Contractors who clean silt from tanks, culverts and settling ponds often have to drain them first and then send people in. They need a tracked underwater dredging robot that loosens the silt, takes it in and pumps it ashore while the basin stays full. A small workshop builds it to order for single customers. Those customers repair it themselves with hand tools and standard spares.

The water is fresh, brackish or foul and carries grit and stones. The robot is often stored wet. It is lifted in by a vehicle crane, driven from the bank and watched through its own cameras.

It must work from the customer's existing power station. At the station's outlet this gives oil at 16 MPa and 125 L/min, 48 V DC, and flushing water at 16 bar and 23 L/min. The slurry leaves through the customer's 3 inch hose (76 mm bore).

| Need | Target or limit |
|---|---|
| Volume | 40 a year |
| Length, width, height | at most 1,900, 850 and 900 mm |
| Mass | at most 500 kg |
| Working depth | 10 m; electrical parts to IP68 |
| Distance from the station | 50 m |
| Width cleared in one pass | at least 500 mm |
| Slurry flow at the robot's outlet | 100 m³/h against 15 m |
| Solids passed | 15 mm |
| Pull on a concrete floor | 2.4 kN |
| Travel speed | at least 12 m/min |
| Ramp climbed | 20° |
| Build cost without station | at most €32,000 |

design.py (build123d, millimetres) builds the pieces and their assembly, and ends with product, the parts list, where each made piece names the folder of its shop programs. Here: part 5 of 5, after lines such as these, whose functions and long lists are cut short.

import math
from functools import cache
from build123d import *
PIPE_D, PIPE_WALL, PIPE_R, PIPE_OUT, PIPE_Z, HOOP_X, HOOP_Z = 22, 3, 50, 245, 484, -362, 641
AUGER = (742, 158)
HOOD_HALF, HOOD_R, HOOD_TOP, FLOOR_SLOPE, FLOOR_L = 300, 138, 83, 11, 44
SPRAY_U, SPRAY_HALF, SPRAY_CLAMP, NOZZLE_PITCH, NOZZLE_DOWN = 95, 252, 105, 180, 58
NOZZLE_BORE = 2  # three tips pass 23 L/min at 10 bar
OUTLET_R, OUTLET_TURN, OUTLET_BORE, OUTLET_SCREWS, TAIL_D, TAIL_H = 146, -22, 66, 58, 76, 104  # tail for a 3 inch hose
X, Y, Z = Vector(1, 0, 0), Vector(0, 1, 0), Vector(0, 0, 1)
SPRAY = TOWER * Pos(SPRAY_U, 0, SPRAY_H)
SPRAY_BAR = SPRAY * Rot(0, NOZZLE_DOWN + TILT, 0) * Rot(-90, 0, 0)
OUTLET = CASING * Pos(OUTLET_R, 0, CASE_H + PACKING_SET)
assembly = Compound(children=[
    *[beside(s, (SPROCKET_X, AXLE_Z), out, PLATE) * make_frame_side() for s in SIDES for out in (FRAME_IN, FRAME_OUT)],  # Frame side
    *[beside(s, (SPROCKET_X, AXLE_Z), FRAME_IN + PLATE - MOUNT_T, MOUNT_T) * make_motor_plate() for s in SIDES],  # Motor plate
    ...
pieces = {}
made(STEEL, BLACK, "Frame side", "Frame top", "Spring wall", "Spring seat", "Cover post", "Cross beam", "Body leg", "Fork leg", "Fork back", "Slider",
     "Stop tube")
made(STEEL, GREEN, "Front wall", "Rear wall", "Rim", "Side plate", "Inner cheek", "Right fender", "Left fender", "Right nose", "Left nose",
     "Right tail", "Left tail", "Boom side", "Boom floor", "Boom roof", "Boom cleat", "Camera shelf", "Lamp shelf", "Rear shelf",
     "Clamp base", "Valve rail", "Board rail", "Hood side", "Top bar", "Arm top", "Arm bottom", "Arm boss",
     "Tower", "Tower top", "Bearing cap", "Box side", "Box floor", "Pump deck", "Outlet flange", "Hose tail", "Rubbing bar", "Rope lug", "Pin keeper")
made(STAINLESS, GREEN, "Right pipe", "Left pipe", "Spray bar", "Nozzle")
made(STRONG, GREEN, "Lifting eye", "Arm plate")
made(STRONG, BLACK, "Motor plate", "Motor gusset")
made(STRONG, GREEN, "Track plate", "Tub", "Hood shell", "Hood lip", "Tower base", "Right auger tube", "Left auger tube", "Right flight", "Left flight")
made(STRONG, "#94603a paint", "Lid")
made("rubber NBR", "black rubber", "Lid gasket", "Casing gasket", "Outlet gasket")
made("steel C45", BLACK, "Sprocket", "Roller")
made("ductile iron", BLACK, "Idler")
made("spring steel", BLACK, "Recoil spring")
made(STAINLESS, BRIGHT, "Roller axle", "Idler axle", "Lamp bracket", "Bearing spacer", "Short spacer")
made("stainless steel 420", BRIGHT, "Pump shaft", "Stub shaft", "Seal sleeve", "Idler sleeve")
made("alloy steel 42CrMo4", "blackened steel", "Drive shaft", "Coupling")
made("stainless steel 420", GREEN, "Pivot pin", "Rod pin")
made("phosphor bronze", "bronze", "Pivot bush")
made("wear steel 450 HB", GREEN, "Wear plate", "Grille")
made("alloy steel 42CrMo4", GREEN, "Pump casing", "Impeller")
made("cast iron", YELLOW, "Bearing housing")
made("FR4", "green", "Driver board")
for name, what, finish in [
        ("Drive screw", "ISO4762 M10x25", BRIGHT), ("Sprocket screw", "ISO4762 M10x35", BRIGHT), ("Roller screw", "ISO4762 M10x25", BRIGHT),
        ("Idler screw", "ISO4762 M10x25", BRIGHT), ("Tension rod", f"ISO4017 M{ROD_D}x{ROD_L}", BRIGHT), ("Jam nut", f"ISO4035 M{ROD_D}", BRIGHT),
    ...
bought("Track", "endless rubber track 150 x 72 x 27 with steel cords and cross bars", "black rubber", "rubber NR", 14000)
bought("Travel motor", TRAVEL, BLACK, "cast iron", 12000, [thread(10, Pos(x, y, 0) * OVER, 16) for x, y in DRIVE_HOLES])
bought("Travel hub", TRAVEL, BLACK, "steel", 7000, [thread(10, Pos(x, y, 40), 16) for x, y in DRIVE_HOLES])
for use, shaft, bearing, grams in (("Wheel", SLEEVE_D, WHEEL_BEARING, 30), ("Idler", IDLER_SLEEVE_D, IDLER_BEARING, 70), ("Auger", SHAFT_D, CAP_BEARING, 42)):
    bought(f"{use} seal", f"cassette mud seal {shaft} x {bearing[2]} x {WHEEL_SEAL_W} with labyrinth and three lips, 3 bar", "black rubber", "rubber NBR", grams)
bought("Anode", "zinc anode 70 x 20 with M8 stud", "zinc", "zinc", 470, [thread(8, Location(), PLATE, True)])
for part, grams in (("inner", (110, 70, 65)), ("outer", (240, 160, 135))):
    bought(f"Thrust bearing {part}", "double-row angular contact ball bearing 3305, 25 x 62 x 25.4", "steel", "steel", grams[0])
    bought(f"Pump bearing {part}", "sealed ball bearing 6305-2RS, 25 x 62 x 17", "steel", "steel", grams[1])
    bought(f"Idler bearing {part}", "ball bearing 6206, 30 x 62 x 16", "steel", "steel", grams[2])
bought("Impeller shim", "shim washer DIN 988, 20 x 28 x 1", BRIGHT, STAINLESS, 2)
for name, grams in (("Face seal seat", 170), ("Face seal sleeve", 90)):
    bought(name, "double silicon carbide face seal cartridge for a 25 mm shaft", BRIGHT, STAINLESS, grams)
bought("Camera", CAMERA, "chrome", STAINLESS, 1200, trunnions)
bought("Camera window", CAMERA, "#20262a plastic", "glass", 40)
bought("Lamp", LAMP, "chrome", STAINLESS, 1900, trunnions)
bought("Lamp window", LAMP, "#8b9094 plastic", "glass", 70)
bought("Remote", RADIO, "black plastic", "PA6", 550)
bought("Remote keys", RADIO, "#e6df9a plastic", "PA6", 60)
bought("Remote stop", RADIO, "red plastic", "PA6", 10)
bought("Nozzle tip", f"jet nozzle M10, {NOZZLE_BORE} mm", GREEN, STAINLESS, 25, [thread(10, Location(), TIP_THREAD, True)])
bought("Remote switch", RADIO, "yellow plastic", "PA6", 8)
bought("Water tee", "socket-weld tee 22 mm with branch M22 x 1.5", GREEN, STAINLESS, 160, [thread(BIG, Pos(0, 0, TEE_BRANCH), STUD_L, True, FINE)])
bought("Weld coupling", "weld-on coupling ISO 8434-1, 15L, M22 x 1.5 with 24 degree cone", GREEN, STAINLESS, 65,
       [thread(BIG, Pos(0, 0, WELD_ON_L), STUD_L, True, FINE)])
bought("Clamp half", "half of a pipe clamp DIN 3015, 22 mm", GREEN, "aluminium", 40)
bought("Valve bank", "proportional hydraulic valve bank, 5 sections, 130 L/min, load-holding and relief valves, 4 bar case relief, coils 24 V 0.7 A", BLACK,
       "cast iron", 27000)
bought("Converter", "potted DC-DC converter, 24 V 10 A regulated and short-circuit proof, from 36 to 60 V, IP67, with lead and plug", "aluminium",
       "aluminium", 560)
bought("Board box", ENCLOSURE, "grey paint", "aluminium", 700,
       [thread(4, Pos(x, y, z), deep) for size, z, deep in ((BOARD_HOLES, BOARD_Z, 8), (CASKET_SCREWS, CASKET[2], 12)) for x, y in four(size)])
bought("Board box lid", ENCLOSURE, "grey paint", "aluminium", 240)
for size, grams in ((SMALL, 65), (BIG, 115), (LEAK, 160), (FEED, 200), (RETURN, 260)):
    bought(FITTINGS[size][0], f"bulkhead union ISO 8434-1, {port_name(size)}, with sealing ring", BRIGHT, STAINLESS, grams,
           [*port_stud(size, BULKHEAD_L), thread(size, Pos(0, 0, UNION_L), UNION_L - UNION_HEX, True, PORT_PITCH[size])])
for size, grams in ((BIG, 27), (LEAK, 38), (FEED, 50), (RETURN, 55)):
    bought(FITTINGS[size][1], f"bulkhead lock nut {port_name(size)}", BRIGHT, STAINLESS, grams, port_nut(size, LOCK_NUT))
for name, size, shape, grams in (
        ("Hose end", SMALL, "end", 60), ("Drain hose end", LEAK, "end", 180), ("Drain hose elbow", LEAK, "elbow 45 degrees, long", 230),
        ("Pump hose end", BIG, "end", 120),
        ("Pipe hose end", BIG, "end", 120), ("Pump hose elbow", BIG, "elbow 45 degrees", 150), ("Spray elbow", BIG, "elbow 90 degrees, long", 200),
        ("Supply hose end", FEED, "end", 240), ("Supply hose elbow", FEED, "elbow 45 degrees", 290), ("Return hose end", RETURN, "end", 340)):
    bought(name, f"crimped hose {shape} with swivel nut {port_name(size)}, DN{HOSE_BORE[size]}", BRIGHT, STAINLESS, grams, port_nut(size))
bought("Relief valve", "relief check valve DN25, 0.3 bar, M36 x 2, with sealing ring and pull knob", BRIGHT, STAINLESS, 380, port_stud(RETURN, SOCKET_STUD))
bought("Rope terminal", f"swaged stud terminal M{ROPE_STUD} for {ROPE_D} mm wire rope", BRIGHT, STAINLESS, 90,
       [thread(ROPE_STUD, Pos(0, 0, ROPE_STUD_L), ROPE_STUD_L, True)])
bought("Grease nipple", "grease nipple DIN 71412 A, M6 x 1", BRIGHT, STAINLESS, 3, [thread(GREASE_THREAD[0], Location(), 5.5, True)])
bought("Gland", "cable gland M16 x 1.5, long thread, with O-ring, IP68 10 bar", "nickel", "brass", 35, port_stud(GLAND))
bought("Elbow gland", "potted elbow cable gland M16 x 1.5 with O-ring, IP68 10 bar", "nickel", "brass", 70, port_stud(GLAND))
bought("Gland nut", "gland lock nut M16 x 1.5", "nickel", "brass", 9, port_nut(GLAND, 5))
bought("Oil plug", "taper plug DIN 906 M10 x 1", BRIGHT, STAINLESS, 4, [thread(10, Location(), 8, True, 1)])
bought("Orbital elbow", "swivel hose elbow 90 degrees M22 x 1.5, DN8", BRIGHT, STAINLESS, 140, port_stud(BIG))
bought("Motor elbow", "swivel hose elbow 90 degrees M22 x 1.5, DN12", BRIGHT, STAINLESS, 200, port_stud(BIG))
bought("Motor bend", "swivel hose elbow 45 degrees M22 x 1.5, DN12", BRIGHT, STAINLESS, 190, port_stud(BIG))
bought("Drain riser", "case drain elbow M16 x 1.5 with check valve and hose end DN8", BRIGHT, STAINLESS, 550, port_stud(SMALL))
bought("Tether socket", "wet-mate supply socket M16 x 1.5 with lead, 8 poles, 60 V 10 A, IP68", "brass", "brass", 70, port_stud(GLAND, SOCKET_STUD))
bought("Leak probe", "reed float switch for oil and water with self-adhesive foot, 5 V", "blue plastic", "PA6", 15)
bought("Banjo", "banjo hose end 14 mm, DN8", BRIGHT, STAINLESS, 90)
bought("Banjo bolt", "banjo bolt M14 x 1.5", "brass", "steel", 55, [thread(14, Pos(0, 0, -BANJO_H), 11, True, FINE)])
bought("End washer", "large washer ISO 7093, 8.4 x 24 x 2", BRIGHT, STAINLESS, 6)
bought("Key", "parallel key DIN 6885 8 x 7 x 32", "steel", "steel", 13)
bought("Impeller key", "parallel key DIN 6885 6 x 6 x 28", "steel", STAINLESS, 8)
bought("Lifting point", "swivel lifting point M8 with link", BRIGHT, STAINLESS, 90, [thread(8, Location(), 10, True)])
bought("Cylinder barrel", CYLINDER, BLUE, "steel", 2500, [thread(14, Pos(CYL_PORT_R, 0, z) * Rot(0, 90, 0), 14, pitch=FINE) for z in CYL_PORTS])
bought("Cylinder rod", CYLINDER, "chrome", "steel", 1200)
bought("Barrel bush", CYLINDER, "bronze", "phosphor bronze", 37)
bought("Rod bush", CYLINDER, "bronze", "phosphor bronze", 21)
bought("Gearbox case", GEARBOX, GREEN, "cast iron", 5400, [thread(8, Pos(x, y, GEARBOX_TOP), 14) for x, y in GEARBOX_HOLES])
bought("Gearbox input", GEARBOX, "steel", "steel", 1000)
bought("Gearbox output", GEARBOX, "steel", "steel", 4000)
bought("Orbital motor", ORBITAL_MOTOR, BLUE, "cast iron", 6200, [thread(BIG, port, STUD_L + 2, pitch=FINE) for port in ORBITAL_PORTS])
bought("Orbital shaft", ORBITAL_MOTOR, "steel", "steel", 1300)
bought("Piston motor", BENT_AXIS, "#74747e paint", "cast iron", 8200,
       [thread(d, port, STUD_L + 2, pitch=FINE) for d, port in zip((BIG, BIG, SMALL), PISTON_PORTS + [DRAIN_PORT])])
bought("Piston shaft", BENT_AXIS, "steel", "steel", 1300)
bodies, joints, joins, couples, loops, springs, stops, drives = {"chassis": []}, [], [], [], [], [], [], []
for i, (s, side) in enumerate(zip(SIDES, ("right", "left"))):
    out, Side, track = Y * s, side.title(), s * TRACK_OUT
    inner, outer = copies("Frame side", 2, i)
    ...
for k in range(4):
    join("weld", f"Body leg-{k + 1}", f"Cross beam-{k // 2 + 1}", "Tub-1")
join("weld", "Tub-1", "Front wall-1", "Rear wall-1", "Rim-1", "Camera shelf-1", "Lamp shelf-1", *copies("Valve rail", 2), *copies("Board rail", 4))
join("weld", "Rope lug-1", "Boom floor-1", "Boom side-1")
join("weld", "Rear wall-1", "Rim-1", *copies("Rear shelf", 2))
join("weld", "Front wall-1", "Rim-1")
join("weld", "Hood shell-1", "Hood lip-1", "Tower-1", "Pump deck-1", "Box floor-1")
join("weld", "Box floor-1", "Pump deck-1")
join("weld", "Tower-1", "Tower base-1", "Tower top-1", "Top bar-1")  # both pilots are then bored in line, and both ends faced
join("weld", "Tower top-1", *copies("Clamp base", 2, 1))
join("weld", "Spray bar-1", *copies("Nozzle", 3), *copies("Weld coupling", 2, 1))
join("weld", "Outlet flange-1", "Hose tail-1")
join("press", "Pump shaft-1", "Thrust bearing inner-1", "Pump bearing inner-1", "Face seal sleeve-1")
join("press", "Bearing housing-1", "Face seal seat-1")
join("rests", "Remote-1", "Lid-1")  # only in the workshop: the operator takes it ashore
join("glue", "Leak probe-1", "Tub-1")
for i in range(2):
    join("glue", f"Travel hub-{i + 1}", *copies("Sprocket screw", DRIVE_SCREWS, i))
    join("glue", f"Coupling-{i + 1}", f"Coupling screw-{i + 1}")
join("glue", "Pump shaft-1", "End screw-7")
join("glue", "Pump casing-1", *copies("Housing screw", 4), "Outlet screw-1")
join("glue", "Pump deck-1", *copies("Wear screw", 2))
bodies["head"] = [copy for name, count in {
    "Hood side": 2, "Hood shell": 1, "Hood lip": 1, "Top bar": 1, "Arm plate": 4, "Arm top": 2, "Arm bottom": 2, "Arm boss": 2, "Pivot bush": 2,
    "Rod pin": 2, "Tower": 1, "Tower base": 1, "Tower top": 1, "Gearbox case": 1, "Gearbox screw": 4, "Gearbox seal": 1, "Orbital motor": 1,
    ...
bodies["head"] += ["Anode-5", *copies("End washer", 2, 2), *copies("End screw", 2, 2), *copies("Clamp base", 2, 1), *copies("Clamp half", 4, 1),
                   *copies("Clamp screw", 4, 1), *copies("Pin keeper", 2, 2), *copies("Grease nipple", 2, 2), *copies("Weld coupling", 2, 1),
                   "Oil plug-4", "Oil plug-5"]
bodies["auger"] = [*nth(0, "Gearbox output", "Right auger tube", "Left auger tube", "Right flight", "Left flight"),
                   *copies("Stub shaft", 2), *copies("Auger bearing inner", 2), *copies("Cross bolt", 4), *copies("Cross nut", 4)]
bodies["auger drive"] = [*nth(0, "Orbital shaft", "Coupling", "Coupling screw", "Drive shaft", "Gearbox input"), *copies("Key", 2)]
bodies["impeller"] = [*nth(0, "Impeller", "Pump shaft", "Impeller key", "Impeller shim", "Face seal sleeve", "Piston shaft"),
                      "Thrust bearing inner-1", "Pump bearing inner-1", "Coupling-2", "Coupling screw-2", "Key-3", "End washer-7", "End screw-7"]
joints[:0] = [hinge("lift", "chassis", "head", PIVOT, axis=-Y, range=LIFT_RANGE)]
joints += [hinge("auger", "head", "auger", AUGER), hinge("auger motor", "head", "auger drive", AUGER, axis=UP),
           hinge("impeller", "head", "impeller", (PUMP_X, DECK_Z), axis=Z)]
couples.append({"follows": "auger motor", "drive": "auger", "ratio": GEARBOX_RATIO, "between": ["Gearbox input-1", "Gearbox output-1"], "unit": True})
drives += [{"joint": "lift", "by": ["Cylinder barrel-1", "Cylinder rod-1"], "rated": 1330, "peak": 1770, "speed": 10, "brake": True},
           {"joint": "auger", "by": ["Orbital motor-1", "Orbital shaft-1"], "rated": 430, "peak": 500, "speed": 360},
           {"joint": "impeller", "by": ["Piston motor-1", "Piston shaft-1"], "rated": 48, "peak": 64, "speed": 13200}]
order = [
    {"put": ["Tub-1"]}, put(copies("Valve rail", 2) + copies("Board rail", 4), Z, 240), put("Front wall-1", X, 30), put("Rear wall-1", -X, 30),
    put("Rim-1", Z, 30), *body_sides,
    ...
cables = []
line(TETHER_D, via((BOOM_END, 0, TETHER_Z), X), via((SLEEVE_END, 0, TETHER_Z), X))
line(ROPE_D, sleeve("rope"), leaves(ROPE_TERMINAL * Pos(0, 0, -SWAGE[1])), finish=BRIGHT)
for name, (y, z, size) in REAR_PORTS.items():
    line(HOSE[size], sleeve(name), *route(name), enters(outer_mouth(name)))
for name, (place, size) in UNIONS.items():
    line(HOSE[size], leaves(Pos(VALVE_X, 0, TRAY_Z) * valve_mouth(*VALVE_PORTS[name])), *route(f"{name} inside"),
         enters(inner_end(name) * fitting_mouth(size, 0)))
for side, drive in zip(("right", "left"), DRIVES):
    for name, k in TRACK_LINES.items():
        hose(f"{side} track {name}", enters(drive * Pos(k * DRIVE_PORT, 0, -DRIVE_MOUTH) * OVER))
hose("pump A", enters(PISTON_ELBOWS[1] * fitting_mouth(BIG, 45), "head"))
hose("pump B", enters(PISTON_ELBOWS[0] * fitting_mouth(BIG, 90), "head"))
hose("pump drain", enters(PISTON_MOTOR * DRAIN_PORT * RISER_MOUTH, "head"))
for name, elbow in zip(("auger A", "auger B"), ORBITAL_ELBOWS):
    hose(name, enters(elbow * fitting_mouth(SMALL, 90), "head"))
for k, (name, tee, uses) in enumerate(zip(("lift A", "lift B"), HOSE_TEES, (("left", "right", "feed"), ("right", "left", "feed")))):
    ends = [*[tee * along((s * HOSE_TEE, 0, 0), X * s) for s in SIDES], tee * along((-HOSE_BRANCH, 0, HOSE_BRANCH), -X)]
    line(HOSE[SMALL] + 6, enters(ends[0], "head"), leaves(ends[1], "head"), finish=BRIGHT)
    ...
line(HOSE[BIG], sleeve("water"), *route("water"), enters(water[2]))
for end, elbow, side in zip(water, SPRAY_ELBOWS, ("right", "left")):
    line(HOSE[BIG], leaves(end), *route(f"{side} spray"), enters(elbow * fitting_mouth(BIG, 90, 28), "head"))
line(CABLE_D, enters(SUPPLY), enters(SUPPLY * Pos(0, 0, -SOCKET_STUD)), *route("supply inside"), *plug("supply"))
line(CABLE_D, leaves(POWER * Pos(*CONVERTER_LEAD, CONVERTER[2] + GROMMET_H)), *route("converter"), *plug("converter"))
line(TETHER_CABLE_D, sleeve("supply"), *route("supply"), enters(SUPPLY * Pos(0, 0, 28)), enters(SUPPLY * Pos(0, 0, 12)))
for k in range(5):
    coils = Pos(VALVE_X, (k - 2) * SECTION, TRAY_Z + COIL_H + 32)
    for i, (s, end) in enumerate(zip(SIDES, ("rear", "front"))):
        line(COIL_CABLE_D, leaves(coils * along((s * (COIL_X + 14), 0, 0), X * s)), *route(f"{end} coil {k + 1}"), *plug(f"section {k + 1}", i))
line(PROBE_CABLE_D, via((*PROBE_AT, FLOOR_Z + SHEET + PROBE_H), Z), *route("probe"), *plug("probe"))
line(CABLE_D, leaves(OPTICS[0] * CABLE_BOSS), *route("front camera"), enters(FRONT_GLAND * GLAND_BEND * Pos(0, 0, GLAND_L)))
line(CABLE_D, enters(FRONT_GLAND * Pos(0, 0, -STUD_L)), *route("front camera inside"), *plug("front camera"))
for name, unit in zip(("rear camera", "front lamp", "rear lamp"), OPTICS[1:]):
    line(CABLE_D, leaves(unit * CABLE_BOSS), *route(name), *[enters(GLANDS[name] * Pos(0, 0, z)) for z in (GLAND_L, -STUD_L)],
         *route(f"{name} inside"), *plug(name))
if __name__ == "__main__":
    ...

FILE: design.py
    product = {
        "name": "Tracked underwater dredging robot", "yearly": 40, "pieces": pieces, "bodies": bodies, "joins": joins, "joints": joints,
        "stops": stops, "loops": loops, "couples": couples, "springs": springs, "drives": drives, "cables": cables, "order": order,
        "rolls": {"along": X, "wheels": [["right track", "Sprocket-1"], ["left track", "Sprocket-2"]], "driven_by": "right track"},
        "tools": [{"on": "Hood shell-1", "at": (AUGER[0], 0, AUGER[1]), "payload_kg": 30}],  # a hood full of silt, an estimate
        "digs": ["Hood lip-1", "Hood shell-1", "Hood side-1", "Hood side-2"],
        "show": [{"light": True, "seconds": 0.3}, {"move": {"lift": 32}, "seconds": 1.5}, {"move": {"right track": 200, "left track": 200}, "seconds": 1.5},
                 {"move": {"lift": 0, "auger": 360, "impeller": 1440}, "seconds": 1.5},
                 {"move": {"right track": 400, "left track": 400, "auger": 1080, "impeller": 4320}, "seconds": 2.5, "steady": True}],
        "spec": {"grams": 410000, "size": [1700, 770, None], "volts": 48, "ip": 68,
                 "flows": [{"of": "water", "bar": 2.5, "in": (AUGER[0] - HOOD_R - 10, 0, AUGER[1] - 30), "out": (OUTLET * Pos(0, 0, TAIL_H - 10)).position,
                            "bore": 15},
                           {"of": "water", "bar": 10, "in": (SPRAY * Pos(0, 10 - SPRAY_HALF, 0)).position,
                            "out": (SPRAY_BAR * Pos(PIPE_D / 2 + 38, 0, 0)).position, "bore": 0.9 * NOZZLE_BORE}],
                 "loads": [{"in": "Pump casing-1", "bar": 3}, {"joint": "auger", "newton_metres": 430}, {"joint": "impeller", "newton_metres": 48},
                           *[{"on": copy, "newtons": 2400, "way": -X} for copy in ("Hood lip-1", "Rope terminal-1")]]}}  # the tracks slip at 0.6 of the weight
